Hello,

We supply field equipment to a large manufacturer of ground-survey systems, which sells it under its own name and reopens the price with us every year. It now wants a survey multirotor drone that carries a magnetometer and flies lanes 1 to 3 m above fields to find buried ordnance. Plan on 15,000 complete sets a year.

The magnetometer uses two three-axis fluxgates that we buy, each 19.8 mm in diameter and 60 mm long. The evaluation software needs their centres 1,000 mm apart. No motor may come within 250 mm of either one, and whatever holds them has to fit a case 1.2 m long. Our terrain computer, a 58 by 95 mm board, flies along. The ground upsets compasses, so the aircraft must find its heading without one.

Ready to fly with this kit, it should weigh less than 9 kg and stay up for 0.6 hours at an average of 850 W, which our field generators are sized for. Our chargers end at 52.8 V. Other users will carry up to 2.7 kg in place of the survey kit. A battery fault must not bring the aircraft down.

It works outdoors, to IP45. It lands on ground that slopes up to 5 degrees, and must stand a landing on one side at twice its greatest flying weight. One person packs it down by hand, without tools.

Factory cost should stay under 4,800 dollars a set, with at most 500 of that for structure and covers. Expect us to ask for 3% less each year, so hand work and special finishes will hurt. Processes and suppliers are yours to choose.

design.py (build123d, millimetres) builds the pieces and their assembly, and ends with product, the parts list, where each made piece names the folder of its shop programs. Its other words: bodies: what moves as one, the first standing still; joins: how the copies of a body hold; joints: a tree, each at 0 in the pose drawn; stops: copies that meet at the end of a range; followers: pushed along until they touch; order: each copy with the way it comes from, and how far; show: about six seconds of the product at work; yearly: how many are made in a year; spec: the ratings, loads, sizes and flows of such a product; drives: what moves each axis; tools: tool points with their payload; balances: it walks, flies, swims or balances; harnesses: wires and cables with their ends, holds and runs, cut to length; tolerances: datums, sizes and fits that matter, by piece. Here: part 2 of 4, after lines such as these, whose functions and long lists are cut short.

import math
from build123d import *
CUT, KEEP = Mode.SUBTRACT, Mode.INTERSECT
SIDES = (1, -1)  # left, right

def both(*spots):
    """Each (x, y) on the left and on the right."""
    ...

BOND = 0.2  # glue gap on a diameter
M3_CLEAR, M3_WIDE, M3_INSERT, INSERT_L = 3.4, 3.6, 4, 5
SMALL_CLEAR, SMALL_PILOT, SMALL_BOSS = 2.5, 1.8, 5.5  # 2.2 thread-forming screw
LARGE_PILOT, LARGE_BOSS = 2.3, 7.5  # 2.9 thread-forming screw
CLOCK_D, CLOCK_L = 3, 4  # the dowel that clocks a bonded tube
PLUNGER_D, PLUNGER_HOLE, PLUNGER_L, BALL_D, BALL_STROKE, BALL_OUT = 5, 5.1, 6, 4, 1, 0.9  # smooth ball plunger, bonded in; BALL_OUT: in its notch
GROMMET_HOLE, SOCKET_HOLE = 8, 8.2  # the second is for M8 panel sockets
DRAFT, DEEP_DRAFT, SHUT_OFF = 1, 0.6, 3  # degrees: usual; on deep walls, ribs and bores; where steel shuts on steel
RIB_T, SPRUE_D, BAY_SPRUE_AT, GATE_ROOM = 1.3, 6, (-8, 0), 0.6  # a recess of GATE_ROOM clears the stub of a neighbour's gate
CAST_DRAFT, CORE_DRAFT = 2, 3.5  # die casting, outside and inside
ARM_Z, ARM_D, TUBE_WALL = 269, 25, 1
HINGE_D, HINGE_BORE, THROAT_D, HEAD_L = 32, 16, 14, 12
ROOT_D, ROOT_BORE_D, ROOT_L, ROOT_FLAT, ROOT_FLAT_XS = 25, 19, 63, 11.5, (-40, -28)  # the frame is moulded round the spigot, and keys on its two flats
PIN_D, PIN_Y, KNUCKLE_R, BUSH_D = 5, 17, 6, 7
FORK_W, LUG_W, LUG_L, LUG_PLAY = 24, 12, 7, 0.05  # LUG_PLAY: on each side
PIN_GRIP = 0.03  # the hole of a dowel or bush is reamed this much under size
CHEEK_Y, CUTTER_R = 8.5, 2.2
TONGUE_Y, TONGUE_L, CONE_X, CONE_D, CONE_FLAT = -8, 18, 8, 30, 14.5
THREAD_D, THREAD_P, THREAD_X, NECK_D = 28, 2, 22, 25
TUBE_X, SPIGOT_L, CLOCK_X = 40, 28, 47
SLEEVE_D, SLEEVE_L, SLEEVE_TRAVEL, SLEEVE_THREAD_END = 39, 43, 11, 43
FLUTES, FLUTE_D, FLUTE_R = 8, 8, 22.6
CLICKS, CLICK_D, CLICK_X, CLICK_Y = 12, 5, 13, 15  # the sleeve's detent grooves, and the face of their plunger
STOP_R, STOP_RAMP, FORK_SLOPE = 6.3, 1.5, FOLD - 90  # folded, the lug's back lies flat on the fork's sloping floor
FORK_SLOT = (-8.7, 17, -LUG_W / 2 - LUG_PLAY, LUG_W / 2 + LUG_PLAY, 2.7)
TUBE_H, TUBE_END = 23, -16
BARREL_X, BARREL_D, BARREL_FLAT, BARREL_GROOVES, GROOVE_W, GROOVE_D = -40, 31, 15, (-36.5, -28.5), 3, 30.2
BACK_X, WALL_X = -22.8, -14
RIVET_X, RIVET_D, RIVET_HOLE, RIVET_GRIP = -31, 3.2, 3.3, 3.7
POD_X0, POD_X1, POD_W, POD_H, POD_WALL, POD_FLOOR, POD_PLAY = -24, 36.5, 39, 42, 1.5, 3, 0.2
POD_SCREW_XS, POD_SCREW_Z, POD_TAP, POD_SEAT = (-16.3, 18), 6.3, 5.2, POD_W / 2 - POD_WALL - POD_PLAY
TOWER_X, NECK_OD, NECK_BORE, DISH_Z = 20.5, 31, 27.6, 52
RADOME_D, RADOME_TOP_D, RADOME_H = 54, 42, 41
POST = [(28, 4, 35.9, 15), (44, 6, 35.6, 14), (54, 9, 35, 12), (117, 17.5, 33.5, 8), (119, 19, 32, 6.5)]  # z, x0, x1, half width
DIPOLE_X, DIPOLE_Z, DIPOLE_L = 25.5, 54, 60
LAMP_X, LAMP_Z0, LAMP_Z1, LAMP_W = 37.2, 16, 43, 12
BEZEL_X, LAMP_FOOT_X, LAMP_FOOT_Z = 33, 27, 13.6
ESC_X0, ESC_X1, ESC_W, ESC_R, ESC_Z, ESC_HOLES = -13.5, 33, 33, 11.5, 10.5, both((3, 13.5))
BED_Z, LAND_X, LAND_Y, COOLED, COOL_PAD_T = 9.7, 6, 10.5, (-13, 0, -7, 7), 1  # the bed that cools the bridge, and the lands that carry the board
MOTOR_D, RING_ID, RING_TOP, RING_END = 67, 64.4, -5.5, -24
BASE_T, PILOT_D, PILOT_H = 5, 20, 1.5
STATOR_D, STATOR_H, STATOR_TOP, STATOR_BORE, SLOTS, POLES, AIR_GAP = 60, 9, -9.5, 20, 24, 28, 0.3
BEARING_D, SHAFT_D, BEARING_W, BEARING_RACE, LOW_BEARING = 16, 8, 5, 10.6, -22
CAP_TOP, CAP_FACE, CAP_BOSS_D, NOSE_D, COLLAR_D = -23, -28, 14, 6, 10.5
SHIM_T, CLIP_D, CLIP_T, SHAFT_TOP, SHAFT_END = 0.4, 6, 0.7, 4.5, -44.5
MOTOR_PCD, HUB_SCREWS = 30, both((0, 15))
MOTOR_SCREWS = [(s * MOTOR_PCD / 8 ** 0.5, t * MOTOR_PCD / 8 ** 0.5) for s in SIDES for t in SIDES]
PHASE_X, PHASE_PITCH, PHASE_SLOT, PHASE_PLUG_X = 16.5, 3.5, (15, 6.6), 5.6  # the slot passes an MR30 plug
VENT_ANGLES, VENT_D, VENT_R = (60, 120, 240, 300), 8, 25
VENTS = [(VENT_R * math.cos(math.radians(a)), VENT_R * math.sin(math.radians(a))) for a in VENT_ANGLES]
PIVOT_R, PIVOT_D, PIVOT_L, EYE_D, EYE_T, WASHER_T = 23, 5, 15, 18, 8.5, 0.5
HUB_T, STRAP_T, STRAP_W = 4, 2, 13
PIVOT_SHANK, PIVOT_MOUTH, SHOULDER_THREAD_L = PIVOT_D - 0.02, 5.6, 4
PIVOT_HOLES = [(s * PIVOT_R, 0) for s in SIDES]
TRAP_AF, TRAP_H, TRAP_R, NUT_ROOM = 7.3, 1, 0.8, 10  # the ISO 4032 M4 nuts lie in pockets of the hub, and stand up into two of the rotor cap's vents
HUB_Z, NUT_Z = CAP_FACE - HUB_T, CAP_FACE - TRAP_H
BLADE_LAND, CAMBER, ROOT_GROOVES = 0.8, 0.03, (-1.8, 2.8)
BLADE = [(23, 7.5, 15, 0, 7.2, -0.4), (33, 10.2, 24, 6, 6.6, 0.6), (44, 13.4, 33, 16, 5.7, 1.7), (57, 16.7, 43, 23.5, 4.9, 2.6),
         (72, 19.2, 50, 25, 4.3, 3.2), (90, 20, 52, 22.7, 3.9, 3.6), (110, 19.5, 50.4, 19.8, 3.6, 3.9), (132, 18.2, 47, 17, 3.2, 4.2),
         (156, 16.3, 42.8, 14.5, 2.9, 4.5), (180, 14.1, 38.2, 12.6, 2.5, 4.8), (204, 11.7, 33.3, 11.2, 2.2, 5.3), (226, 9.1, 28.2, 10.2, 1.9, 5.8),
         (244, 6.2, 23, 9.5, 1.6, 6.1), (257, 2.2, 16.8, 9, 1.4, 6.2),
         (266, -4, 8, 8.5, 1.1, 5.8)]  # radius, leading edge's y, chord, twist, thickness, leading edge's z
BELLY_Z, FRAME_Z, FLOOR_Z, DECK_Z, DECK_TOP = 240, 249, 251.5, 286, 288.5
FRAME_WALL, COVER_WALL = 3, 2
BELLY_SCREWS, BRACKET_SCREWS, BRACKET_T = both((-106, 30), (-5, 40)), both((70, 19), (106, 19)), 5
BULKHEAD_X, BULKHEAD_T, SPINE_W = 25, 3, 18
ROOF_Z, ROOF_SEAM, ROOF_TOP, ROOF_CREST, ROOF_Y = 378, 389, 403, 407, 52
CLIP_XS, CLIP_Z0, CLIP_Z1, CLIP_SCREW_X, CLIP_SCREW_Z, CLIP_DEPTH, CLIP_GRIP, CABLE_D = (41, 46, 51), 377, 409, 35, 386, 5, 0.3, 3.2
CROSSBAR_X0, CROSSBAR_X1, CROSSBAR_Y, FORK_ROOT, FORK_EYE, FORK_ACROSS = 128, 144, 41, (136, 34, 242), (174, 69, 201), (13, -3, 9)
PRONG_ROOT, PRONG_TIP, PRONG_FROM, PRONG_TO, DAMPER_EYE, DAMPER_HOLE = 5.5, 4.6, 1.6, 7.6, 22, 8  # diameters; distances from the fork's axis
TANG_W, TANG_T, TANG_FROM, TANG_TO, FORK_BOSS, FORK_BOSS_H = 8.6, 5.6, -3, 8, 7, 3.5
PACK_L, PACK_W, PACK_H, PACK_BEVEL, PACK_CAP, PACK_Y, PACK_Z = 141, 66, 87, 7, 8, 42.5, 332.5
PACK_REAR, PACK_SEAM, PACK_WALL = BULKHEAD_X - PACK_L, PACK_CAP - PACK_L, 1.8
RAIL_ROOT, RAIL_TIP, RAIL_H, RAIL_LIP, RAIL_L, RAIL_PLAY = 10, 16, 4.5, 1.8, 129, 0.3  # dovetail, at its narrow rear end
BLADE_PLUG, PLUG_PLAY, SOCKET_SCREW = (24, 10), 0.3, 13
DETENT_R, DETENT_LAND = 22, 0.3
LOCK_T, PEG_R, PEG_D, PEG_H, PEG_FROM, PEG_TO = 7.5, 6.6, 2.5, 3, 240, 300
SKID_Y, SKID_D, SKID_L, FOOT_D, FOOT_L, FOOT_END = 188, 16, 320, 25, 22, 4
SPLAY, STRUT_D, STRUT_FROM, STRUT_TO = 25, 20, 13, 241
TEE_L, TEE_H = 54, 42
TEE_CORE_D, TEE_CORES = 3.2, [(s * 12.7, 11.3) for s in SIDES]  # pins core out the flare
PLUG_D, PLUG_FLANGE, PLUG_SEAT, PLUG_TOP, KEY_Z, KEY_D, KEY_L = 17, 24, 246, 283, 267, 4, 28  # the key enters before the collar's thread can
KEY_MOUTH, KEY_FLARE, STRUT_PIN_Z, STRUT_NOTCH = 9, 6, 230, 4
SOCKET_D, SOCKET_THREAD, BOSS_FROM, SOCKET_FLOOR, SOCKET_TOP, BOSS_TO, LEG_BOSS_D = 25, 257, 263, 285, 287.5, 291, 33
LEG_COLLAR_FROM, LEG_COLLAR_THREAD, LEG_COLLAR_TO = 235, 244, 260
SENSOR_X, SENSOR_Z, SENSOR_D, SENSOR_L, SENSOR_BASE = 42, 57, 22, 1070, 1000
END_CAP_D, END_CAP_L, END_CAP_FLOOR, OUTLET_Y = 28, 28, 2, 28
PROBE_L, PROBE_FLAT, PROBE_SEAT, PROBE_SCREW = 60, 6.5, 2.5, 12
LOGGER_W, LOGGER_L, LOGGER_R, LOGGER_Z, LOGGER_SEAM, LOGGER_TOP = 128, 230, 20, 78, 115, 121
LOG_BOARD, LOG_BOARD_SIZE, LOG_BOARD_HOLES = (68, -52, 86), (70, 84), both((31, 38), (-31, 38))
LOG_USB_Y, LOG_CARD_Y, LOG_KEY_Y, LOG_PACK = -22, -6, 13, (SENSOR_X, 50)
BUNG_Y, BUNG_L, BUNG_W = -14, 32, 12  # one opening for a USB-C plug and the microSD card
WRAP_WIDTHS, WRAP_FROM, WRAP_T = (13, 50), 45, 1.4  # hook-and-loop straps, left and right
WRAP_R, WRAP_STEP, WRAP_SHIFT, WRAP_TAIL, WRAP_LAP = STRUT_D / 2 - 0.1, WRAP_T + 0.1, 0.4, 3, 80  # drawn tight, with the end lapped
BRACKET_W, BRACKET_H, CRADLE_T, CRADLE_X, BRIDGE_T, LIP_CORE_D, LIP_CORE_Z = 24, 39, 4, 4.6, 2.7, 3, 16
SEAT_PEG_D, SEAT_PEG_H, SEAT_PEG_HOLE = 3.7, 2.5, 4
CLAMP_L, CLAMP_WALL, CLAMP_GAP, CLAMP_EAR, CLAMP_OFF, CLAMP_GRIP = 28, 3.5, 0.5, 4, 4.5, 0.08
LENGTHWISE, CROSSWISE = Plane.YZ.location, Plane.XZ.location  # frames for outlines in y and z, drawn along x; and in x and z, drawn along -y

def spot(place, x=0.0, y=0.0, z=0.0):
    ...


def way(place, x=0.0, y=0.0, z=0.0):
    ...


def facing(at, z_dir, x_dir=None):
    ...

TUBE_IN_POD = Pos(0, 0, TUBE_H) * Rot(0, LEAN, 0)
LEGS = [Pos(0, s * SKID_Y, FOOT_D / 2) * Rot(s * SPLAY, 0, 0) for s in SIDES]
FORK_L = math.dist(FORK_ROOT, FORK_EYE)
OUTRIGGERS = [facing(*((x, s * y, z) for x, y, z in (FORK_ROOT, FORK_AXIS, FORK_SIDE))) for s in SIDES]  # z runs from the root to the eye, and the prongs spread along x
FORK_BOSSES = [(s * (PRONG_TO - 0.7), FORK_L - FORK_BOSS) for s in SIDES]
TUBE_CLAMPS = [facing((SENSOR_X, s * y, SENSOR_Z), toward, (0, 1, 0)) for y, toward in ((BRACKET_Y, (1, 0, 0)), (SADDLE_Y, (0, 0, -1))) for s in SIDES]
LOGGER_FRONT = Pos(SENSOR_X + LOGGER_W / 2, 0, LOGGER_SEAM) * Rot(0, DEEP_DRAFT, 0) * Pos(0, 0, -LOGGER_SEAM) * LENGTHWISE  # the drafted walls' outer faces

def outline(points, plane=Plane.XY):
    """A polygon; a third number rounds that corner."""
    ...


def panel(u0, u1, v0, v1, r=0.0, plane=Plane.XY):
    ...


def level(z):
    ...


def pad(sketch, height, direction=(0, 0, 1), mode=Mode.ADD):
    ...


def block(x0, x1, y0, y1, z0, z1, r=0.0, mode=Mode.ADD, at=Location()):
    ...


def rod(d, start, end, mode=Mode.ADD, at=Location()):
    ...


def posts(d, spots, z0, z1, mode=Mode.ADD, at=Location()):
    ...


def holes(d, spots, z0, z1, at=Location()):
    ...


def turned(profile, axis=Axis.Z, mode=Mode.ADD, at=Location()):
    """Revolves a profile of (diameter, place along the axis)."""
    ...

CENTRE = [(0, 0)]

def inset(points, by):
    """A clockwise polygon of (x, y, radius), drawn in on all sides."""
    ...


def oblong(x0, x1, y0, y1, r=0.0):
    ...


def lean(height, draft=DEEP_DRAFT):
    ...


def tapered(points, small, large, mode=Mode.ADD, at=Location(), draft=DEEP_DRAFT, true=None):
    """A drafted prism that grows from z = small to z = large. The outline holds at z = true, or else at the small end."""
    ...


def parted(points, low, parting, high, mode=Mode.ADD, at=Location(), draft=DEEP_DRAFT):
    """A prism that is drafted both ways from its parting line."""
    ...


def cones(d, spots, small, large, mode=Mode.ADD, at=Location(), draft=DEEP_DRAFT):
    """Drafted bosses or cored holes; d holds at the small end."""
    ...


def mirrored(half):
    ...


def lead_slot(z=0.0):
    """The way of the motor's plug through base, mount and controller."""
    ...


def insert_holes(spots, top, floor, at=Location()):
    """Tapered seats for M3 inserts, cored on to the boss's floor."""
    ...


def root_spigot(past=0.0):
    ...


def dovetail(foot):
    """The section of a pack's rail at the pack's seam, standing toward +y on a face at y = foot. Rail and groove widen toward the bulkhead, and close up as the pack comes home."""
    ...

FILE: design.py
def make_cable_clip():
    with BuildPart() as clip:
        tapered(oblong(CLIP_SCREW_X - 4, CLIP_XS[-1] + 4, CLIP_Z0, CLIP_Z1, 2), ROOF_Y + CLIP_DEPTH, ROOF_Y, at=CROSSWISE, draft=DRAFT)
        for x in CLIP_XS:
            block(x - CABLE_D / 2, x + CABLE_D / 2, CLIP_GRIP - ROOF_Y - CABLE_D, 5 - ROOF_Y, CLIP_Z0 - 1, CLIP_Z1, 1.5, CUT)
        block(CLIP_XS[0] - 2.3, CLIP_XS[-1] + 2.3, -ROOF_Y - 3.6, 5 - ROOF_Y, ROOF_TOP - 7, CLIP_Z1 + 1, 1.5, CUT)  # the cables turn inward here
        for z0, z1 in ((CLIP_Z0 + 1.8, CLIP_SCREW_Z - 3), (CLIP_SCREW_Z + 4, CLIP_Z1 - 1.8)):
            tapered(oblong(CLIP_SCREW_X - 2.2, CLIP_SCREW_X + 2, z0, z1, 1), ROOF_Y + 3, ROOF_Y, CUT, CROSSWISE, DRAFT)
        rod(SMALL_CLEAR, (CLIP_SCREW_X, -ROOF_Y, CLIP_SCREW_Z), (CLIP_SCREW_X, -ROOF_Y - 6, CLIP_SCREW_Z), CUT)
    return clip.part


def saddle_core(place, d, depth):
    """Hollows a saddle from inside its case"""
    half = d / 2 + CLAMP_OFF + 4
    with BuildPart() as core:
        tapered(inset(oblong(-CLAMP_L / 2, CLAMP_L / 2, -half, half, 6), COVER_WALL), -4, -depth - COVER_WALL - 1, at=place, draft=DRAFT)
        rod(d + 5, (-CLAMP_L, 0, 0), (CLAMP_L, 0, 0), CUT, place)
        for s in SIDES:
            tapered(oblong(-4, 4, s * 5, s * (half + 2)), -11, 0, CUT, place, DRAFT)
    return core.part


def tang_pocket(place):
    """Open below; its gabled roof beds the tang, which is potted in epoxy"""
    down = Vector(way(place.inverse(), z=-1)[:2]).normalized()
    u, v = math.copysign(TANG_W / 2 + BOND, down.X), math.copysign(TANG_T / 2 + BOND, down.Y)
    eaves = [Vector(u, -v), Vector(-u, v)]
    feet = [tuple(1.2 * e + 20 * down)[:2] for e in eaves]
    pad(outline([feet[0], (u, -v), (-u, -v, 2.6), (-u, v), feet[1]], Plane(place * Pos(0, 0, TANG_FROM - GATE_ROOM))), 26, way(place, z=1), CUT)

def make_gimbal_bracket():
    """Plate and crossbar; the outriggers' tangs are bonded into the bar's ends."""
    plate, low = mirrored([(62, 25, 5), (132, 36, 2)]), BELLY_Z - BRACKET_T
    with BuildPart() as bracket:
        parted(oblong(CROSSBAR_X0, CROSSBAR_X1, -CROSSBAR_Y, CROSSBAR_Y), low - 0.5, BELLY_Z, FRAME_Z, draft=DRAFT)
        fillet([e for e in bracket.edges().filter_by(Axis.Y) if abs(e.center().Z - BELLY_Z) > 1], 3)
        tapered(plate, low, BELLY_Z, draft=DRAFT)
        tapered(oblong(70, 112, -11, 11, 6), low, BELLY_Z, CUT, draft=DRAFT)  # window and pockets
        for s in SIDES:
            for x0, x1, y0, y1 in ((76, 100, 14, 24.5), (115, 123, 1.2, 30)):
                tapered(oblong(x0, x1, s * y0, s * y1, 2), low + 2.5, BELLY_Z, CUT, draft=DRAFT)
            tapered(oblong(CROSSBAR_X0 + 3, CROSSBAR_X1 - 3, s * 1.2, s * 29, 2), FRAME_Z - 3, low - 1, CUT, draft=DRAFT)
        holes(M3_CLEAR, BRACKET_SCREWS, low, BELLY_Z)
        for place in OUTRIGGERS:
            tang_pocket(place)
    return bracket.part


def make_outrigger():
    """A fork with the eye for a gimbal damper, and two bosses for accessories."""
    with BuildPart() as fork:
        posts(DAMPER_EYE, CENTRE, FORK_L - 3, FORK_L + 3, at=Rot(0, 0, 90))
        parted(oblong(-DAMPER_EYE, DAMPER_EYE, FORK_L - 2, FORK_L + 2), -DAMPER_EYE, 0, DAMPER_EYE, KEEP, CROSSWISE, DRAFT)
        holes(DAMPER_HOLE, CENTRE, FORK_L - 3, FORK_L + 3)
        tapered(oblong(-TANG_W / 2, TANG_W / 2, -TANG_T / 2, TANG_T / 2, 2.6), TANG_FROM, TANG_TO + 7)
        for s in SIDES:
            root = (s * PRONG_FROM, 0, TANG_TO + 5)
            run = Vector(s * PRONG_TO, 0, FORK_L) - Vector(root)
            turned([(0, 0), (PRONG_ROOT, 0), (PRONG_TIP, run.length), (0, run.length)], at=facing(root, run, (0, 1, 0)))
            cones(FORK_BOSS - 0.5, FORK_BOSSES, s * FORK_BOSS_H, 0, at=CROSSWISE, draft=DRAFT)
        holes(LARGE_PILOT, FORK_BOSSES, -FORK_BOSS_H, FORK_BOSS_H, CROSSWISE)
    return fork.part


# ---- Packs: the origin is the middle of the front face, the rail's groove lies toward -y
PACK = mirrored([(-PACK_W / 2, PACK_H / 2, 4), (PACK_W / 2 - PACK_BEVEL, PACK_H / 2, 4), (PACK_W / 2, PACK_H / 2 - PACK_BEVEL, 4)])
PACK_GROOVE = inset(dovetail(SPINE_W / 2 - PACK_Y), -RAIL_PLAY)
PACK_SIDE = Pos(PACK_SEAM, PACK_W / 2, 0) * Rot(0, 0, -DEEP_DRAFT) * CROSSWISE


def pack_section(x, by=0.0):
    return outline(inset(PACK, by), Plane.YZ.offset(x))


def pack_gauge(x, grow, mode):
    """The charge key and its four lamps."""
    rod(9 + 2 * grow, (x, 14, -28), (10 - PACK_L, 14, -28), mode)
    for k in range(4):
        block(x, 10 - PACK_L, 5.5 * k - 16 - grow, 5.5 * k - 12.5 + grow, -29 - grow, grow - 27, mode=mode)


def make_pack_case():
    with BuildPart() as case:
        tapered(PACK, 0, PACK_SEAM, at=LENGTHWISE, true=PACK_SEAM)
        with BuildPart(mode=CUT):
            tapered(inset(PACK, PACK_WALL), -COVER_WALL, PACK_SEAM, at=LENGTHWISE, true=PACK_SEAM)
            tapered(inset(PACK_GROOVE, -PACK_WALL), PACK_SEAM, 0, CUT, LENGTHWISE)
        tapered(PACK_GROOVE, PACK_SEAM, 0, CUT, LENGTHWISE)
        block(5, -PACK_SEAM - 5, -32, 32, -2, 0.4, 3, CUT, PACK_SIDE)  # sunk panel
        Box(6, BLADE_PLUG[0] + BOND, BLADE_PLUG[1] + BOND, mode=CUT)  # the plug is potted in
    return case.part


def make_pack_cap():
    with BuildPart() as cap:
        loft([pack_section(-PACK_L, 1.6), pack_section(1.5 - PACK_L, lean(PACK_CAP - 1.5, DRAFT)), pack_section(PACK_SEAM)], ruled=True)
        tapered(inset(PACK, PACK_WALL + BOND / 2), PACK_SEAM + 3, PACK_SEAM, at=LENGTHWISE, true=PACK_SEAM)
        block(PACK_SEAM, PACK_SEAM + 3, -PACK_W / 2, 7 - PACK_W / 2, -13.3, 13.3, mode=CUT)
        with BuildPart(mode=CUT):
            tapered(inset(PACK, 3.2), 2.5 - PACK_L, PACK_SEAM + 4, at=LENGTHWISE)
            tapered(oblong(-PACK_W / 2, 6.2 - PACK_W / 2, -12, 12, 1), PACK_SEAM, -PACK_L, CUT, LENGTHWISE)  # closes the end of the rail's groove
        tapered(oblong(2 - PACK_W / 2, 4.2 - PACK_W / 2, -6.5, 6.5), 2.5 - PACK_L, PACK_SEAM, CUT, LENGTHWISE)
        pack_gauge(-PACK_L, BOND / 2, CUT)
        seat = facing((-PACK_L, DETENT_R - PACK_Y, 0), (-1, 0, 0))  # a land with a 90 degree dimple for the lock's ball
        apex, floor = WASHER_T - BALL_OUT - (math.sqrt(2) - 1) * BALL_D / 2, -BALL_OUT
        turned([(0, 0), (12, 0), (7, DETENT_LAND), (0, DETENT_LAND)], at=seat)
        turned([(0, floor), (2 * (floor - apex), floor), (2 * (DETENT_LAND - apex), DETENT_LAND), (0, DETENT_LAND)], mode=CUT, at=seat)
    return cap.part


def make_battery_lock():
    """Shut, its two sprung balls sit in the packs' dimples and press the packs home; about 13 N at its tip turns it."""
    ends = [(s * DETENT_R, 0) for s in SIDES]
    with BuildPart() as lock:
        tapered(oblong(-29, 29, -7, 7, 6), 3.5, 0, draft=DRAFT)
        tapered(oblong(-27, 27, -1.5, 1.5, 1.2), LOCK_T, 0, draft=DRAFT)
        cones(SPINE_W + 0.4, CENTRE, LOCK_T, 0, draft=DRAFT)
        cones(9, ends, LOCK_T, 0, draft=DRAFT)
        holes(PLUNGER_HOLE, ends, 0, PLUNGER_L)
        holes(PIVOT_D + 0.3, CENTRE, 0, LOCK_T)
        holes(3.1, [(0, PEG_R + 0.3)], 0, 2)  # magnet
        cones(3.2, [(-4, 4.6), (4, 4.6), (6.1, 0.2)], LOCK_T - 1.8, 0, CUT)
        with BuildSketch():
            SlotArc(Edge.make_circle(PEG_R, start_angle=PEG_FROM - 90, end_angle=PEG_TO), PEG_D + 0.5)
        extrude(amount=PEG_H, mode=CUT)
    return lock.part


# ---- Arm hinge
ROOT_PROFILE = [(ROOT_D, -ROOT_L), (ROOT_D, -HEAD_L)]
END_PROFILE = [(HINGE_D, LUG_L), (HINGE_D, CONE_X), (CONE_D, TONGUE_L), (NECK_D, TONGUE_L), (NECK_D, THREAD_X), (THREAD_D, THREAD_X), (THREAD_D, TUBE_X - 1.3),
               (THREAD_D - 2.6, TUBE_X), (ARM_D - 2 * TUBE_WALL - BOND, TUBE_X), (ARM_D - 2 * TUBE_WALL - BOND, TUBE_X + SPIGOT_L - 0.5),
               (ARM_D - 2 * TUBE_WALL - BOND - 1, TUBE_X + SPIGOT_L)]
MINOR_D = 25.8  # M28 x 2
SLEEVE_OUTSIDE = [(SLEEVE_D - 2, CONE_X), (SLEEVE_D, CONE_X + 1), (SLEEVE_D, CONE_X + SLEEVE_L - 10), (30, CONE_X + SLEEVE_L)]
SLEEVE_INSIDE = [(HINGE_D + 1, CONE_X), (HINGE_D - 0.2, CONE_X + 1), (CONE_D - 0.4, TONGUE_L + 2), (THREAD_D, TONGUE_L + 3)]
MOUTH = 1  # chamfer where the wires enter a bore
ROOT_BORE = [(ROOT_BORE_D + MOUTH, -ROOT_L), (ROOT_BORE_D, MOUTH / 2 - ROOT_L), (ROOT_BORE_D, -22), (THROAT_D, -17)]
END_BORE = [(HINGE_BORE + 2 * MOUTH, TUBE_X + SPIGOT_L), (HINGE_BORE, TUBE_X + SPIGOT_L - MOUTH), (HINGE_BORE, 28), (THROAT_D, 25)]
THROAT_MOUTH = 0.6


def head_section(plane=Plane.XY):
    with BuildSketch(plane) as head:
        Circle(HINGE_D / 2)
        Rectangle(PIN_Y + KNUCKLE_R, FORK_W, align=(Align.MIN, Align.CENTER))
        fillet(head.vertices().filter_by_position(Axis.X, 5, PIN_Y), 5.5)
    return head.sketch


def wire_bore(profile):
    end = profile[0][1]
    turned([(0, end), *profile, (THROAT_D, math.copysign(THROAT_MOUTH, end)), (THROAT_D + 2 * THROAT_MOUTH, 0), (0, 0)], Axis.X, CUT)


def make_hinge_root():
    spigot = root_spigot()
    with BuildPart() as root:
        turned([(0, 0), (HINGE_D, 0), (HINGE_D, CONE_X), (CONE_D, TONGUE_L), (0, TONGUE_L)], Axis.X)
        block(0, TONGUE_L, TONGUE_Y, 20, -20, 20, mode=CUT)
        add(spigot)
        pad(head_section(Plane.YZ), HEAD_L, (-1, 0, 0))
        with BuildSketch() as cheeks:
            with Locations((0, PIN_Y)):
                Circle(KNUCKLE_R)
            with Locations((0, PIN_Y + KNUCKLE_R)):
                Rectangle(KNUCKLE_R + 2, 2 * KNUCKLE_R + 3.5, align=Align.MAX)
            fillet(cheeks.vertices().sort_by_distance((0, PIN_Y - KNUCKLE_R, 0))[0], 2.5)
        extrude(amount=FORK_W / 2, both=True)
        slope = Pos(0, PIN_Y, 0) * Rot(0, 0, FORK_SLOPE)
        pad(panel(*FORK_SLOT, Plane(slope * Plane.YZ.offset(-STOP_R).location)), 15, way(slope, x=1), CUT)
        wire_bore(ROOT_BORE)
        holes(PIN_D, [(0, PIN_Y)], -FORK_W, FORK_W)
    return root.part

def make_hinge_end():
    half = LUG_W / 2
    with BuildPart() as end:
        turned([(0, 0), (HINGE_D, 0), *END_PROFILE, (0, TUBE_X + SPIGOT_L)], Axis.X)
        pad(outline([(0, CHEEK_Y), (LUG_L, CHEEK_Y), (LUG_L, PIN_Y + STOP_R), (STOP_RAMP, PIN_Y + STOP_R), (0, PIN_Y + KNUCKLE_R)], level(-half)), 2 * half)
        posts(2 * KNUCKLE_R, [(0, PIN_Y)], -half, half)
        for s in SIDES:
            pad(panel(CHEEK_Y, 30, s * half, s * 30, CUTTER_R, Plane.YZ), LUG_L, (1, 0, 0), CUT)  # room for the fork's cheeks
            block(0, TONGUE_L + 0.5, -20, 20, s * CONE_FLAT, s * 20, mode=CUT)  # relieved, so that the sleeve bears across the tongue and takes up wear
        block(0, TONGUE_L + 0.5, -20, TONGUE_Y, -20, 20, mode=CUT)
        wire_bore(END_BORE)
        holes(BUSH_D - PIN_GRIP, [(0, PIN_Y)], -half, half)
        rod(PLUNGER_HOLE, (CLICK_X, CLICK_Y - PLUNGER_L, 0), (CLICK_X, PIN_Y, 0), CUT)
        rod(CLOCK_D + 0.05, (CLOCK_X, 0, 0), (CLOCK_X, ARM_D / 2, 0), CUT)
    return end.part


def make_lock_sleeve():
    """Its self-holding cone draws tongue and flat together, and a sprung ball clicks in its grooves."""
    with BuildPart() as sleeve:
        turned([*SLEEVE_INSIDE[::-1], *SLEEVE_OUTSIDE, (MINOR_D, CONE_X + SLEEVE_L), (MINOR_D, SLEEVE_THREAD_END), (THREAD_D, SLEEVE_THREAD_END)], Axis.X)
        with BuildSketch(Plane.YZ):
            with PolarLocations(CLICK_Y + BALL_OUT - CLICK_D / 2, CLICKS):
                Circle(CLICK_D / 2)
        extrude(amount=CLICK_X + 3, mode=CUT)
        with BuildSketch(Plane.YZ):
            with PolarLocations(FLUTE_R, FLUTES):
                Circle(FLUTE_D / 2)
        extrude(amount=CONE_X + SLEEVE_L, mode=CUT)
    return sleeve.part


def make_arm_tube(pair):
    """Drilled in one jig for the hinge's dowel, left or right, and the mount's rivets, which sets the motor upright"""
    length = pair[0].length
    with BuildPart() as tube:
        rod(ARM_D, (TUBE_X, 0, 0), (length + TUBE_END, 0, 0))
        rod(ARM_D - 2 * TUBE_WALL, (TUBE_X, 0, 0), (length + TUBE_END, 0, 0), CUT)
        rod(RIVET_HOLE, (length + RIVET_X, -ARM_D, 0), (length + RIVET_X, ARM_D, 0), CUT)
        for arm in pair:
            rod(CLOCK_D + 0.05, (CLOCK_X, 0, 0), (CLOCK_X, ARM_D, 0), CUT, arm.axis.inverse() * arm.hinge)
    return tube.part


# ---- Pods
POD = mirrored([(POD_X0, POD_W / 2, 3.5), (POD_X1, POD_W / 2, 15)])


MOUNT_POCKETS = [mirrored([(7.4, 14, 3.2), (32.8, 14, 11)]), *(oblong(WALL_X - 2, -0.8, s * (COOLED[3] + 0.4), s * 14.6, 2) for s in SIDES)]


def mount_pockets(z=0.0):
    """Room for the motor's screws, and for the leads and chips under the controller"""
    return [outline(pocket, level(z)) for pocket in MOUNT_POCKETS]


PLUG_RELIEF, RELIEF_Z = (2.5, 14, -8.5, 8.5, 3.2), 7
MOUNT_CORING = mirrored([(BACK_X + 2.2, 10, 1.5), (WALL_X - 2.4, 10, 1.5), (WALL_X - 2.4, 4.5, 1.5), (WALL_X + 2, 4.5, 1.5)])  # from the motor's face
MOUNT_BACK = Pos(BACK_X, 0, 0) * Rot(0, -SHUT_OFF, 0)
PILOT_SEAT, SHAFT_ROOM = (PILOT_D + 0.05, PILOT_H + 0.3), (13, SHAFT_TOP + 0.7)  # diameter, depth


def mount_casting(stock=0.0):
    """The mount's outside as it leaves the die, with stock on the motor's face."""
    grooves = [p for x in BARREL_GROOVES for p in ((BARREL_D, x - 0.1), (GROOVE_D, x + 0.1), (GROOVE_D, x + GROOVE_W - 0.1), (BARREL_D, x + GROOVE_W + 0.1))]
    wall = oblong(POD_X0 - 1, WALL_X, -BARREL_FLAT - 0.1, BARREL_FLAT + 0.1)
    with BuildPart() as casting:
        tapered(POD, POD_FLOOR, -stock, draft=CAST_DRAFT)
        tapered(inset(POD, POD_WALL + POD_PLAY), BED_Z, POD_FLOOR, draft=CAST_DRAFT, true=POD_SCREW_Z - 1.5)
        for pocket, floor in [(pocket, POD_FLOOR) for pocket in MOUNT_POCKETS] + [(oblong(*PLUG_RELIEF), RELIEF_Z)]:
            tapered(pocket, floor, BED_Z, CUT, draft=CORE_DRAFT)
        cones(LAND_X - 0.2, ESC_HOLES, ESC_Z, BED_Z, draft=CORE_DRAFT)
        tapered(wall, TUBE_H + 2, -stock, draft=DRAFT)
        block(-POD_W, 0, -POD_W, POD_W, -POD_H, POD_H, mode=CUT, at=MOUNT_BACK)
        with BuildPart():
            turned([(0, BARREL_X), (BARREL_D, BARREL_X), *grooves, (BARREL_D, WALL_X + 2), (0, WALL_X + 2)], Axis.X, at=TUBE_IN_POD)
            parted(oblong(2 * BARREL_X, 0, -BARREL_FLAT, BARREL_FLAT), -BARREL_D, 0, BARREL_D, KEEP, TUBE_IN_POD, CAST_DRAFT)
            tapered(oblong(2 * BARREL_X, WALL_X, -POD_W, POD_W), POD_H, 0, KEEP, draft=DRAFT, true=TUBE_H + 2)
        tapered(MOUNT_CORING, BED_Z - 2, -stock, CUT, draft=CORE_DRAFT)
        cones(SHAFT_ROOM[0], CENTRE, SHAFT_ROOM[1], -stock, CUT, draft=CORE_DRAFT)
        tapered(oblong(PHASE_X - PHASE_SLOT[1] / 2, PHASE_X + PHASE_SLOT[1] / 2, -PHASE_SLOT[0] / 2, PHASE_SLOT[0] / 2, 3), -stock, POD_FLOOR, CUT, draft=CORE_DRAFT)
    return casting.part


def make_motor_mount():
    """Bonded and riveted to the arm's tube. It is the speed controller's heat sink, in the propeller's draught."""
    casting = mount_casting()
    with BuildPart() as mount:
        add(casting)
        turned([(0, BARREL_X), (ARM_D + BOND + 1, BARREL_X), (ARM_D + BOND, BARREL_X + 0.5), (ARM_D + BOND, TUBE_END), (GROMMET_HOLE, TUBE_END), (GROMMET_HOLE, WALL_X + 1),
                (0, WALL_X + 1)], Axis.X, CUT, TUBE_IN_POD)
        rod(RIVET_HOLE, (RIVET_X, -POD_W, 0), (RIVET_X, POD_W, 0), CUT, TUBE_IN_POD)
        holes(PILOT_SEAT[0], CENTRE, 0, PILOT_SEAT[1])
        holes(M3_CLEAR, MOTOR_SCREWS, 0, POD_FLOOR)
        for place in [Pos(x, y, ESC_Z) for x, y in ESC_HOLES] + [facing((x, s * POD_SEAT, POD_SCREW_Z), (0, s, 0)) for x in POD_SCREW_XS for s in SIDES]:
            holes(2, CENTRE, -POD_TAP, 0, place)
            holes(1.6, CENTRE, -POD_TAP - 1, 0, place)
    return mount.part


def pod_hull(wall=0.0):
    with BuildPart() as hull:
        tapered(inset(POD, wall), POD_H - wall, POD_FLOOR, true=POD_FLOOR)
        fillet(hull.edges().group_by(Axis.Z)[-1], 3 - wall)
    return hull.part


def barrel_notch(mode=CUT):
    """Its sides are tangent to the arch, and open toward the rim."""
    r, x, middle, foot = BARREL_D / 2 + 0.25, POD_X0 - 2, spot(TUBE_IN_POD, POD_X0 + 1)[2], POD_FLOOR - 1
    spring = (r * math.cos(math.radians(SHUT_OFF)), middle + r * math.sin(math.radians(SHUT_OFF)))
    wide = spring[0] + lean(spring[1] - foot, SHUT_OFF)
    with BuildSketch(Plane.YZ.offset(x)) as notch:
        with BuildLine():
            Polyline(spring, (wide, foot), (-wide, foot), (-spring[0], spring[1]))
            ThreePointArc(spring, (0, middle + r), (-spring[0], spring[1]))
        make_face()
    pad(notch.sketch, 6.5, (1, 0, 0), mode)


def lamp_bezel():
    tapered(oblong(-LAMP_W / 2 - 2, LAMP_W / 2 + 2, LAMP_Z0 - 2, LAMP_Z1 + 2, 3), LAMP_X, BEZEL_X, at=LENGTHWISE)


def pod_openings():
    """The notch over the mount's barrel, the screws' pads and holes, and the lamp's window."""
    barrel_notch()
    for x in POD_SCREW_XS:
        for s in SIDES:
            rod(5, (x, s * POD_SEAT, POD_SCREW_Z), (x, s * POD_W / 2, POD_SCREW_Z))
        rod(SMALL_CLEAR, (x, -POD_W, POD_SCREW_Z), (x, POD_W, POD_SCREW_Z), CUT)
    block(BEZEL_X - 2, LAMP_X, -(LAMP_W + BOND) / 2, (LAMP_W + BOND) / 2, LAMP_Z0 - BOND / 2, LAMP_Z1 + BOND / 2, mode=CUT)


def aerial_post(wall=0.0, mode=Mode.ADD):
    loft([panel(x0 + wall, x1 - wall, wall - half, half - wall, 0.8 * half - wall, level(z)) for z, x0, x1, half in (POST[:-1] if wall else POST)], ruled=True, mode=mode)


def make_front_pod_cover():
    outer, room = pod_hull(), pod_hull(POD_WALL)
    with BuildPart() as cover:
        add(outer)
        aerial_post()
        lamp_bezel()
        add(room, mode=CUT)
        aerial_post(POD_WALL, CUT)
        tapered(oblong(DIPOLE_X - 2.1, DIPOLE_X + 2.1, -7.4, 7.4), DIPOLE_Z + DIPOLE_L - 7, POST[-2][0] + 0.3)
        tapered(oblong(DIPOLE_X - 0.85, DIPOLE_X + 0.85, -5.1, 5.1), DIPOLE_Z + DIPOLE_L, DIPOLE_Z + DIPOLE_L - 8, CUT)
        pod_openings()
    return cover.part


def make_rear_pod_cover():
    tower, outer, room = Pos(TOWER_X, 0, 0) * Rot(0, 0, 90), pod_hull(), pod_hull(POD_WALL)
    seat = RADOME_D - 4 - BOND
    with BuildPart() as cover:
        add(outer)
        ridge = [(0, POD_H - 0.02), (POD_W, POD_H - 0.02 - lean(POD_W)), (POD_W, DISH_Z), (-POD_W, DISH_Z), (-POD_W, POD_H - 0.02 - lean(POD_W))]  # draft under the dish
        pad(outline(ridge, Plane.YZ.offset(POD_X0)), POD_X1 - POD_X0, (1, 0, 0), CUT)
        turned([(0, 28), (NECK_OD, 28), (NECK_OD, DISH_Z - 5), (NECK_OD + 6, DISH_Z - 2), (RADOME_D - 1, DISH_Z - 1.2), (RADOME_D - 1, DISH_Z), (seat, DISH_Z),
                (seat - 0.1, DISH_Z + 3), (seat - 3, DISH_Z + 3), (seat - 3, DISH_Z + 1), (0, DISH_Z + 1)], at=tower)
        lamp_bezel()
        add(room, mode=CUT)
        turned([(0, 27), (NECK_BORE + 0.5, 27), (NECK_BORE, DISH_Z - 4), (NECK_BORE + 8, DISH_Z + 1), (0, DISH_Z + 1)], mode=CUT, at=tower)
        pod_openings()
    return cover.part


def make_radome():
    with BuildPart() as radome:
        turned([(0, 0), (RADOME_D, 0), (RADOME_D, 2), (RADOME_TOP_D, RADOME_H), (0, RADOME_H)])
        fillet(radome.edges().group_by(Axis.Z)[-1], 4)
        turned([(0, 0), (RADOME_D - 4, 0), (RADOME_D - 4.1, 3.5), (RADOME_TOP_D - 2.4, RADOME_H - 4), (RADOME_TOP_D - 7, RADOME_H - 1.8), (0, RADOME_H - 1.8)], mode=CUT)
    return radome.part


def make_lamp_lens():
    """A light guide, drawn in the pod's x and z: its foot stands over the controller's lamps, and its frosted, sloping back throws their light outward"""
    with BuildPart() as lens:
        pad(outline([(LAMP_X, LAMP_Z0), (LAMP_X, LAMP_Z1), (BEZEL_X + 1, LAMP_Z1), (LAMP_FOOT_X, LAMP_FOOT_Z), (BEZEL_X, LAMP_FOOT_Z), (BEZEL_X, LAMP_Z0)]), LAMP_W)
    return lens.part


# ---- Motor
BASE_BELOW = [(STATOR_BORE - 1, LOW_BEARING), (STATOR_BORE - 0.04, LOW_BEARING + 0.5), (STATOR_BORE - 0.04, STATOR_TOP), (23, STATOR_TOP), (23, -BASE_T), (MOTOR_D - 1, -BASE_T)]
BASE_ABOVE = [(PILOT_D - 0.8, PILOT_H), (PILOT_D, PILOT_H - 0.4), (PILOT_D, 0), (48, 0), (MOTOR_D - 1, -3)]
CAP_INSIDE = [(61, CAP_TOP + 1.5), (61, CAP_TOP)]
CAP_SPIGOT = [(RING_ID - 0.66, CAP_TOP + 1.5), (RING_ID - 0.06, CAP_TOP + 1.2), (RING_ID - 0.06, RING_END), (MOTOR_D, RING_END)]
CAP_BELOW = [(CAP_BOSS_D - 0.83, HUB_Z), (CAP_BOSS_D - 0.03, HUB_Z + 0.4), (CAP_BOSS_D - 0.03, CAP_FACE), (40, CAP_FACE), (50, RING_END - 1.2), (MOTOR_D, RING_END - 1.2)]
SHOULDER_D, LEAD_IN, BEARING_SEAT = 14, 0.3, BEARING_D - 0.015  # seat 16 N7
CLIP_AT = PILOT_H + SHIM_T


def make_motor_base():
    top, low = PILOT_H - BEARING_W, LOW_BEARING + BEARING_W
    with BuildPart() as base:
        turned([*BASE_BELOW, *BASE_ABOVE[::-1], (BEARING_D + 2 * LEAD_IN, PILOT_H), (BEARING_SEAT, PILOT_H - LEAD_IN), (BEARING_SEAT, top), (SHOULDER_D, top), (SHOULDER_D, low),
                (BEARING_SEAT, low), (BEARING_SEAT, LOW_BEARING + LEAD_IN), (BEARING_D + 2 * LEAD_IN, LOW_BEARING)])
        holes(3, MOTOR_SCREWS, -BASE_T, 0)
        pad(lead_slot(-BASE_T), BASE_T, mode=CUT)
    return base.part


def make_rotor_cap():
    """Its boss lengthens the shaft's seat and centres the hub. The finished bell is balanced to G6.3 with putty inside the rim."""
    with BuildPart() as cap:
        turned([(SHAFT_D, CAP_TOP), *CAP_INSIDE[::-1], *CAP_SPIGOT, *CAP_BELOW[::-1], (SHAFT_D, HUB_Z)])
        holes(3, HUB_SCREWS, CAP_FACE, CAP_TOP)
        holes(VENT_D, VENTS, CAP_FACE, CAP_TOP)
        holes(NUT_ROOM, PIVOT_HOLES, CAP_FACE, CAP_TOP)
    return cap.part


def make_rotor_ring():
    with BuildPart() as ring:
        turned([(RING_ID, RING_END), (MOTOR_D, RING_END), (MOTOR_D, RING_TOP - LEAD_IN), (MOTOR_D - 2 * LEAD_IN, RING_TOP), (RING_ID + 2 * LEAD_IN, RING_TOP), (RING_ID, RING_TOP - LEAD_IN)])
    return ring.part


SHAFT_PRESS, SHAFT_PILOT, SHAFT_CONE = SHAFT_D + 0.025, NOSE_D - 0.05, HUB_Z - 2


def make_motor_shaft():
    groove = CLIP_AT + CLIP_T + 0.05
    with BuildPart() as shaft:
        turned([(0, SHAFT_END), (SHAFT_PILOT - 1, SHAFT_END), (SHAFT_PILOT, SHAFT_END + 0.5), (SHAFT_PILOT, SHAFT_CONE), (SHAFT_PRESS, HUB_Z), (SHAFT_PRESS, CAP_TOP),
                (COLLAR_D, CAP_TOP), (COLLAR_D, LOW_BEARING), (SHAFT_D, LOW_BEARING), (SHAFT_D, CLIP_AT), (CLIP_D, CLIP_AT), (CLIP_D, groove), (SHAFT_D, groove),
                (SHAFT_D, SHAFT_TOP - 0.5), (SHAFT_D - 1, SHAFT_TOP), (0, SHAFT_TOP)])
    return shaft.part


def make_stator():
    with BuildPart() as stator:
        with BuildSketch(level(STATOR_TOP)):
            Circle(STATOR_D / 2)
            with PolarLocations(STATOR_D / 2 - 5, SLOTS, 180 / SLOTS):
                Rectangle(12, 1.6, mode=CUT)
            Circle(STATOR_BORE / 2, mode=CUT)
        extrude(amount=-STATOR_H)
        with BuildSketch(level(STATOR_TOP + 2)):
            with PolarLocations(STATOR_D / 2 - 6, SLOTS):
                Rectangle(9, 4.4)  # coils
        extrude(amount=-STATOR_H - 4)
    return stator.part


def make_magnet_set():
    with BuildPart() as magnets:
        turned([(STATOR_D + 2 * AIR_GAP, STATOR_TOP + 1), (RING_ID - 0.1, STATOR_TOP + 1), (RING_ID - 0.1, CAP_TOP + 1.5), (STATOR_D + 2 * AIR_GAP, CAP_TOP + 1.5)])
        with BuildSketch(level(STATOR_TOP + 1)):
            with PolarLocations(STATOR_D / 2 + 1, POLES):
                Rectangle(4, 1.2)
        extrude(amount=-STATOR_H - 2, mode=CUT)
    return magnets.part


# ---- Propeller
def blade_points(row, hand):
    """Points of a section's back and face, from the leading edge to the trailing edge."""
    radius, lead, chord, twist, thick, rise = row
    back, face = [], []
    for t in (0, 0.06, 0.17, 0.33, 0.55, 0.78, 1):
        y = hand * (lead - t * chord * math.cos(math.radians(twist)))
        z = rise - t * chord * math.sin(math.radians(twist)) + 4 * CAMBER * chord * t * (1 - t)
        half = (BLADE_LAND + (thick - BLADE_LAND) * 2.6 * math.sqrt(t) * (1 - t)) / 2
        back.append((y, z + half))
        face.append((y, z - half))
    return back, face


def blade(hand):
    """Blades are paired by their moment about the pivot."""
    with BuildPart() as part:
        for row in BLADE:
            back, face = blade_points(row, hand)
            with BuildSketch(Plane.YZ.offset(row[0] - PIVOT_R)):
                with BuildLine():
                    Spline(*back)
                    Line(back[-1], face[-1])
                    Spline(*face[::-1])
                    Line(face[0], back[0])
                make_face()
        loft()
        posts(EYE_D, CENTRE, -EYE_T / 2, EYE_T / 2, at=Rot(0, 0, 180))
        holes(BUSH_D - 0.05, CENTRE, -EYE_T, EYE_T)
        with BuildSketch(level(-EYE_T / 2)):  # grooves along the pull core out the root
            with Locations(*[(10, hand * y) for y in ROOT_GROOVES]):
                SlotOverall(9.5, 1.7)
        extrude(amount=EYE_T / 2, taper=1.5, mode=CUT)
    return part.part


def make_blade_ccw():
    return blade(1)


def make_blade_cw():
    return blade(-1)


HUB_OUTLINE = [(-37, 0, 8), (0, 24, 10), (37, 0, 8), (0, -24, 10)]
STRAP_OUTLINE = oblong(-PIVOT_R - STRAP_W / 2, PIVOT_R + STRAP_W / 2, -STRAP_W / 2, STRAP_W / 2, 6)


def pivot_holes(thickness):
    """Reamed, with a lead-in on the side where the screws enter."""
    with Locations(*[facing((x, y, 0), (0, 0, -1)) for x, y in PIVOT_HOLES]):
        CounterSinkHole(PIVOT_D / 2, PIVOT_MOUTH / 2, thickness, 90)


def nut_traps():
    with BuildSketch(level(HUB_T - TRAP_H)) as traps:
        with Locations(*PIVOT_HOLES):
            RegularPolygon(TRAP_AF / 2, 6, major_radius=False)
        fillet(traps.vertices(), TRAP_R)
    return traps.sketch


def make_propeller_hub():
    with BuildPart() as hub:
        pad(outline(HUB_OUTLINE), HUB_T)
        holes(CAP_BOSS_D, CENTRE, 0, HUB_T)
        holes(M3_CLEAR, HUB_SCREWS, 0, HUB_T)
        pivot_holes(HUB_T)
        pad(nut_traps(), TRAP_H, mode=CUT)
    return hub.part


def make_hub_strap():
    """It ties the two pivots' lower ends together, and the shaft's nose centres it."""
    with BuildPart() as strap:
        pad(outline(STRAP_OUTLINE), STRAP_T)
        holes(NOSE_D, CENTRE, 0, STRAP_T)
        pivot_holes(STRAP_T)
    return strap.part


# ---- Legs
SOCKET_LOW = [(THREAD_D - 2.6, PLUG_SEAT), (THREAD_D, PLUG_SEAT + 1.3), (THREAD_D, SOCKET_THREAD), (NECK_D, SOCKET_THREAD), (NECK_D, BOSS_FROM - 2), (LEG_BOSS_D, BOSS_FROM - 2)]
SOCKET_HIGH = [(SOCKET_D - 1, SOCKET_TOP), (SOCKET_D, SOCKET_TOP - 0.5), (SOCKET_D, BOSS_FROM), (LEG_BOSS_D, BOSS_FROM)]
PLUG_SPIGOT, PLUG_BORE = STRUT_D - 2 * TUBE_WALL - BOND, 12
PLUG_LOW = [(PLUG_SPIGOT - 1, STRUT_TO - 22), (PLUG_SPIGOT, STRUT_TO - 21.5), (PLUG_SPIGOT, STRUT_TO), (PLUG_FLANGE, STRUT_TO)]
PLUG_HIGH = [(PLUG_D - 1.66, PLUG_TOP), (PLUG_D - 0.06, PLUG_TOP - 0.8), (PLUG_D - 0.06, PLUG_SEAT), (PLUG_FLANGE, PLUG_SEAT)]
KEY_SLOT, KEY_FLOOR, COLLAR_LIP = KEY_D + 0.1, KEY_Z - KEY_D / 2 - 0.5, STRUT_D + 0.5
COLLAR_OUTSIDE = [(26, LEG_COLLAR_FROM), (LEG_BOSS_D + 1, STRUT_TO - 1), (LEG_BOSS_D + 0.5, LEG_COLLAR_TO - 0.5), (LEG_BOSS_D - 0.5, LEG_COLLAR_TO)]


def make_leg_socket():
    with BuildPart() as socket:
        turned([(PLUG_D, PLUG_SEAT + 0.5), (PLUG_D + 1, PLUG_SEAT), *SOCKET_LOW, *SOCKET_HIGH[::-1], (0, SOCKET_TOP), (0, SOCKET_FLOOR), (PLUG_D, SOCKET_FLOOR)])
        rod(KEY_D - PIN_GRIP, (-SOCKET_D, 0, KEY_Z), (SOCKET_D, 0, KEY_Z), CUT)
    return socket.part


def key_way(plane=Plane.XY):
    """In the leg's y and z. The flare turns a leg that is offered up to 30 degrees askew."""
    half = [(KEY_SLOT / 2, KEY_FLOOR, 1.7), (KEY_SLOT / 2, PLUG_TOP - KEY_FLARE, 0), (KEY_MOUTH / 2, PLUG_TOP, 2), (KEY_MOUTH / 2, PLUG_TOP + 5, 2)]
    return outline(half + [(-y, z, r) for y, z, r in half[::-1]], plane)


def make_leg_plug():
    with BuildPart() as plug:
        turned([(PLUG_BORE, PLUG_LOW[0][1]), *PLUG_LOW, *PLUG_HIGH[::-1], (PLUG_BORE, PLUG_TOP)])
        pad(key_way(Plane.YZ.offset(-PLUG_D)), 2 * PLUG_D, (1, 0, 0), CUT)
        rod(CLOCK_D + 0.05, (0, 0, STRUT_PIN_Z), (STRUT_D, 0, STRUT_PIN_Z), CUT)
    return plug.part


def make_strut():
    """Its hole and notches set the skid in line with the plug's key way"""
    with BuildPart() as strut:
        posts(STRUT_D, CENTRE, STRUT_FROM, STRUT_TO)
        holes(STRUT_D - 2 * TUBE_WALL, CENTRE, STRUT_FROM, STRUT_TO)
        rod(CLOCK_D + 0.05, (0, 0, STRUT_PIN_Z), (STRUT_D, 0, STRUT_PIN_Z), CUT)
        block(-STRUT_D, STRUT_D, -STRUT_NOTCH / 2, STRUT_NOTCH / 2, STRUT_FROM, STRUT_FROM + STRUT_NOTCH, mode=CUT)
    return strut.part


def make_leg_collar(bore=((THREAD_D, LEG_COLLAR_TO), (THREAD_D, LEG_COLLAR_THREAD), (MINOR_D, LEG_COLLAR_THREAD), (MINOR_D, STRUT_TO))):
    """A union nut: its lip draws the plug's flange against the socket."""
    with BuildPart() as collar:
        turned([(COLLAR_LIP + 0.2, LEG_COLLAR_FROM), *COLLAR_OUTSIDE, *bore, (COLLAR_LIP, STRUT_TO)])
    return collar.part


def make_skid_tee():
    end = TEE_L / 2
    with BuildPart() as tee:
        turned([(0, -end), (19.4, -end), (21, 3 - end), (23, -8), (23, 8), (21, end - 3), (19.4, end), (0, end)], Axis.X, at=Rot(180, 0, 0))
        for z, long, wide in ((1, 22, 9.5), (10, 18, 11.5), (20, 13.4, 13)):  # the socket flares into the sleeve
            with BuildSketch(level(z)):
                Ellipse(long, wide)
        loft()
        turned([(0, 17), (25, 17), (26.9, 20), (26, TEE_H - 2), (23, TEE_H), (0, TEE_H)])
        for s in SIDES:
            cones(SKID_D + BOND / 2, CENTRE, 0, s * end, CUT, LENGTHWISE)
            cones(TEE_CORE_D, TEE_CORES, s, s * end, CUT, CROSSWISE, DRAFT)
        cones(STRUT_D + BOND / 2, CENTRE, STRUT_FROM, TEE_H, CUT)
        block(-STRUT_D / 2 - 1, STRUT_D / 2 + 1, (BOND - STRUT_NOTCH) / 2, (STRUT_NOTCH - BOND) / 2, STRUT_FROM, STRUT_FROM + STRUT_NOTCH - 1)  # keys
        cones(STRUT_D - 3.5, CENTRE, STRUT_FROM - 3.3, STRUT_FROM + STRUT_NOTCH, CUT)
    return tee.part


def make_skid_cap():
    """z = 0 is the tube's end."""
    with BuildPart() as cap:
        section = [(0, FOOT_END - 0.8), (8, FOOT_END - 0.8), (9, FOOT_END), (FOOT_D / 2 - 0.3, FOOT_END, 2.5), (FOOT_D / 2, -9), (SKID_D / 2 + 2.2, -12, 2), (SKID_D / 2 + 1.8, FOOT_END - FOOT_L),
                   (SKID_D / 2 - 0.3, FOOT_END - FOOT_L), (SKID_D / 2 - 0.3, 0), (0, 0)]
        revolve(outline(section, Plane.XZ), Axis.Z)
    return cap.part


# ---- Magnetometer
def clamp_cap(d):
    half = d / 2 + CLAMP_OFF + 4
    with BuildPart() as cap:
        rod(d + 2 * CLAMP_WALL, (-CLAMP_L, 0, 0), (CLAMP_L, 0, 0))
        tapered(oblong(-CLAMP_L / 2, CLAMP_L / 2, -d, d), d, CLAMP_GAP, KEEP, draft=DRAFT, true=CLAMP_GAP)
        tapered(oblong(-7, 7, -half, half, 4), CLAMP_GAP + CLAMP_EAR, CLAMP_GAP, draft=DRAFT, true=CLAMP_GAP)
        rod(d - CLAMP_GRIP, (-CLAMP_L, 0, 0), (CLAMP_L, 0, 0), CUT)
        holes(M3_CLEAR, both((0, d / 2 + CLAMP_OFF)), 0, d)
        cones(6.4, both((0, d / 2 + CLAMP_OFF)), CLAMP_GAP + CLAMP_EAR, d, CUT, draft=DRAFT)
    return cap.part


def make_tube_cap():
    return clamp_cap(SENSOR_D)


def make_strut_cap():
    return clamp_cap(STRUT_D)


def strap_way(z):
    """What a strap goes round: the strut, and the cradle ahead of it."""
    with BuildSketch(level(z)) as section:
        with Locations((CRADLE_T / 2, 0)):
            SlotCenterToCenter(CRADLE_T, STRUT_D)
    return section.sketch


def leg_strap(width):
    """Hook-and-loop tape, wound round cradle and strut and lapped over its own start."""
    mid = WRAP_R + WRAP_T / 2
    with BuildPart() as strap:
        with BuildSketch(level(WRAP_FROM)):
            with BuildLine():
                start = Line((CRADLE_T - WRAP_TAIL, -mid), (CRADLE_T, -mid))
                front = JernArc(start @ 1, start % 1, mid, 180)
                side = Line(front @ 1, (WRAP_SHIFT, mid))
                rear = JernArc(side @ 1, side % 1, mid + WRAP_STEP / 2, 180)
                lap = Line(rear @ 1, (CRADLE_T, -mid - WRAP_STEP))
                JernArc(lap @ 1, lap % 1, mid + WRAP_STEP, WRAP_LAP)
            trace(line_width=WRAP_T)
        extrude(amount=width)
    return strap.part


def make_narrow_strap():
    return leg_strap(WRAP_WIDTHS[0])


def make_wide_strap():
    return leg_strap(WRAP_WIDTHS[1])


def lip_cores(k):
    """Pins core out the lips over and under a bracket's seat"""
    mid = (LEGS[k].inverse() * TUBE_CLAMPS[k]).position.Z
    return [(-s * SIDES[k], mid + s * LIP_CORE_Z) for s in SIDES]

def sensor_bracket(k):
    """In its leg's frame. It stands on the tee, a strap binds its cradle to the strut, and a cap holds the sensor tube in its front."""
    clamp, half = LEGS[k].inverse() * TUBE_CLAMPS[k], BRACKET_W / 2
    mid, front, back = clamp.position.Z, SENSOR_X - CLAMP_GAP, SENSOR_X - SENSOR_D / 2 - BRIDGE_T
    low, high, slot = WRAP_FROM - 0.3, WRAP_FROM + WRAP_WIDTHS[k] + 0.3, STRUT_D / 2 + CRADLE_T + 3
    top, shoulder, foot = high + BRIDGE_T, mid + BRACKET_H / 2, mid - BRACKET_H / 2
    brow = [(slot + 7, top, 3), (back + 4, shoulder, 3)] if top > shoulder else [(slot, top, 2), (back - 2, shoulder, 3)]
    peak = [(slot + 2.5, high, 0.8), (slot + 5.2, high, 0.8), (back + 1.5, shoulder - 2, 1)] if top > shoulder else [(slot + 2.5, top - 1, 1), (back - 1, shoulder - 2, 1)]
    with BuildPart() as bracket:
        parted([(CRADLE_X, TEE_H, 0), (CRADLE_X, top, 0), *brow, (front, shoulder, 0), (front, foot, 0), (back - 2, foot, 3), (slot - 1, TEE_H, 0)], -half, 0, half, at=CROSSWISE)
        with BuildPart(mode=CUT):
            for s in SIDES:
                tapered(oblong(0, slot, low, high), 0, s * (half + 1), at=CROSSWISE)
            pad(strap_way(TEE_H), top - TEE_H, mode=CUT)
        for s in SIDES:  # pockets leave a web in the middle, and a wall round the slanting seat
            seat = mid + s * SIDES[k] * lean(half / 2, SPLAY)
            tapered([(slot + 2.5, TEE_H, 1), *peak, (back + 5.6, shoulder - 2, 0.8), (back + 5.6, seat + 12.3, 0.8), (back, seat + 6.5, 3), (back, seat - 6.5, 3),
                     (back + 5.6, seat - 12.3, 0.8), (back + 5.6, foot + 2, 0.8), (back - 1, foot + 2, 1)], s * 1.3, s * (half + 1), CUT, CROSSWISE)
        holes(STRUT_D, CENTRE, TEE_H - 1, top + 1, Rot(0, 0, 180))
        rod(SENSOR_D, (-CLAMP_L, 0, 0), (CLAMP_L, 0, 0), CUT, clamp)
        insert_holes(both((0, SENSOR_D / 2 + CLAMP_OFF)), -CLAMP_GAP, -INSERT_L - 2, clamp)
        cones(LIP_CORE_D, lip_cores(k), front - INSERT_L - 1, front, CUT, LENGTHWISE)
        if k:  # on the right, a peg sets the tube's place and roll
            cones(SEAT_PEG_D, CENTRE, SEAT_PEG_H - SENSOR_D / 2, -SENSOR_D / 2 - 1, at=clamp)
    return bracket.part


def make_left_bracket():
    return sensor_bracket(0)


def make_right_bracket():
    return sensor_bracket(1)


PROBE_D, PROBE_END = SENSOR_D - 2 * TUBE_WALL - BOND, (SENSOR_BASE + PROBE_L - SENSOR_L) / 2
PROBE_SCREW_AT = facing((END_CAP_D / 2 - 1, 0, -PROBE_SCREW), (1, 0, 0))


def make_sensor_cap():
    """Carries its fluxgate: the spigot sets the base length, its key the roll, and one screw through the tube holds both."""
    mouth = END_CAP_FLOOR - END_CAP_L
    crown, bore = END_CAP_D - 2 * lean(END_CAP_L - 2), SENSOR_D + BOND / 2
    with BuildPart() as cap:
        cones(PROBE_D - 0.3, CENTRE, PROBE_END - PROBE_SEAT, 0)
        block(-PROBE_D, PROBE_FLAT, -PROBE_D, PROBE_D, PROBE_END - PROBE_SEAT, PROBE_END, mode=CUT)
        cones(PROBE_D - 4.5, CENTRE, 0, mouth, CUT)
        turned([(0, END_CAP_FLOOR - 0.5), (END_CAP_D - 7, END_CAP_FLOOR - 0.5), (END_CAP_D - 5, END_CAP_FLOOR), (crown - 2, END_CAP_FLOOR), (crown, END_CAP_FLOOR - 1),
                (END_CAP_D, mouth + 1), (END_CAP_D - 2, mouth), (bore + 1.5, mouth), (bore - 2 * lean(mouth + 1), mouth + 1), (bore, 0), (0, 0)], at=Rot(0, 0, 90))
        holes(4.6, CENTRE, 0, 2, PROBE_SCREW_AT)
        holes(2.3, CENTRE, -2.5, 0, PROBE_SCREW_AT)
    return cap.part


LOGGER_PLAN = oblong(SENSOR_X - LOGGER_W / 2, SENSOR_X + LOGGER_W / 2, -LOGGER_L / 2, LOGGER_L / 2, LOGGER_R)


LOG_HOLES = [(LOG_BOARD[0] + x, LOG_BOARD[1] + y) for x, y in LOG_BOARD_HOLES]
LOG_KEY = LOGGER_FRONT * Pos(LOG_BOARD[1] + LOG_KEY_Y, LOG_BOARD[2] + 5.6)
LOG_SWITCH, LOG_CHARGE = (LOGGER_FRONT * Pos(y, 100) for y in (45, 15))
LOG_BUNG = LOGGER_FRONT * Pos(LOG_BOARD[1] + BUNG_Y, LOG_BOARD[2] + 3)


def logger_ports(mode=CUT, reach=1):
    """The openings in the front wall."""
    posts(10.2, CENTRE, -3, reach, mode, LOG_KEY)
    block(-6.8, 6.8, -4.4, 4.4, -3, reach, mode=mode, at=LOG_SWITCH)  # KCD11 panel cut-out
    posts(SOCKET_HOLE, CENTRE, -3, reach, mode, LOG_CHARGE)
    block(-BUNG_L / 2, BUNG_L / 2, -BUNG_W / 2, BUNG_W / 2, -3, reach, 4, mode, LOG_BUNG)
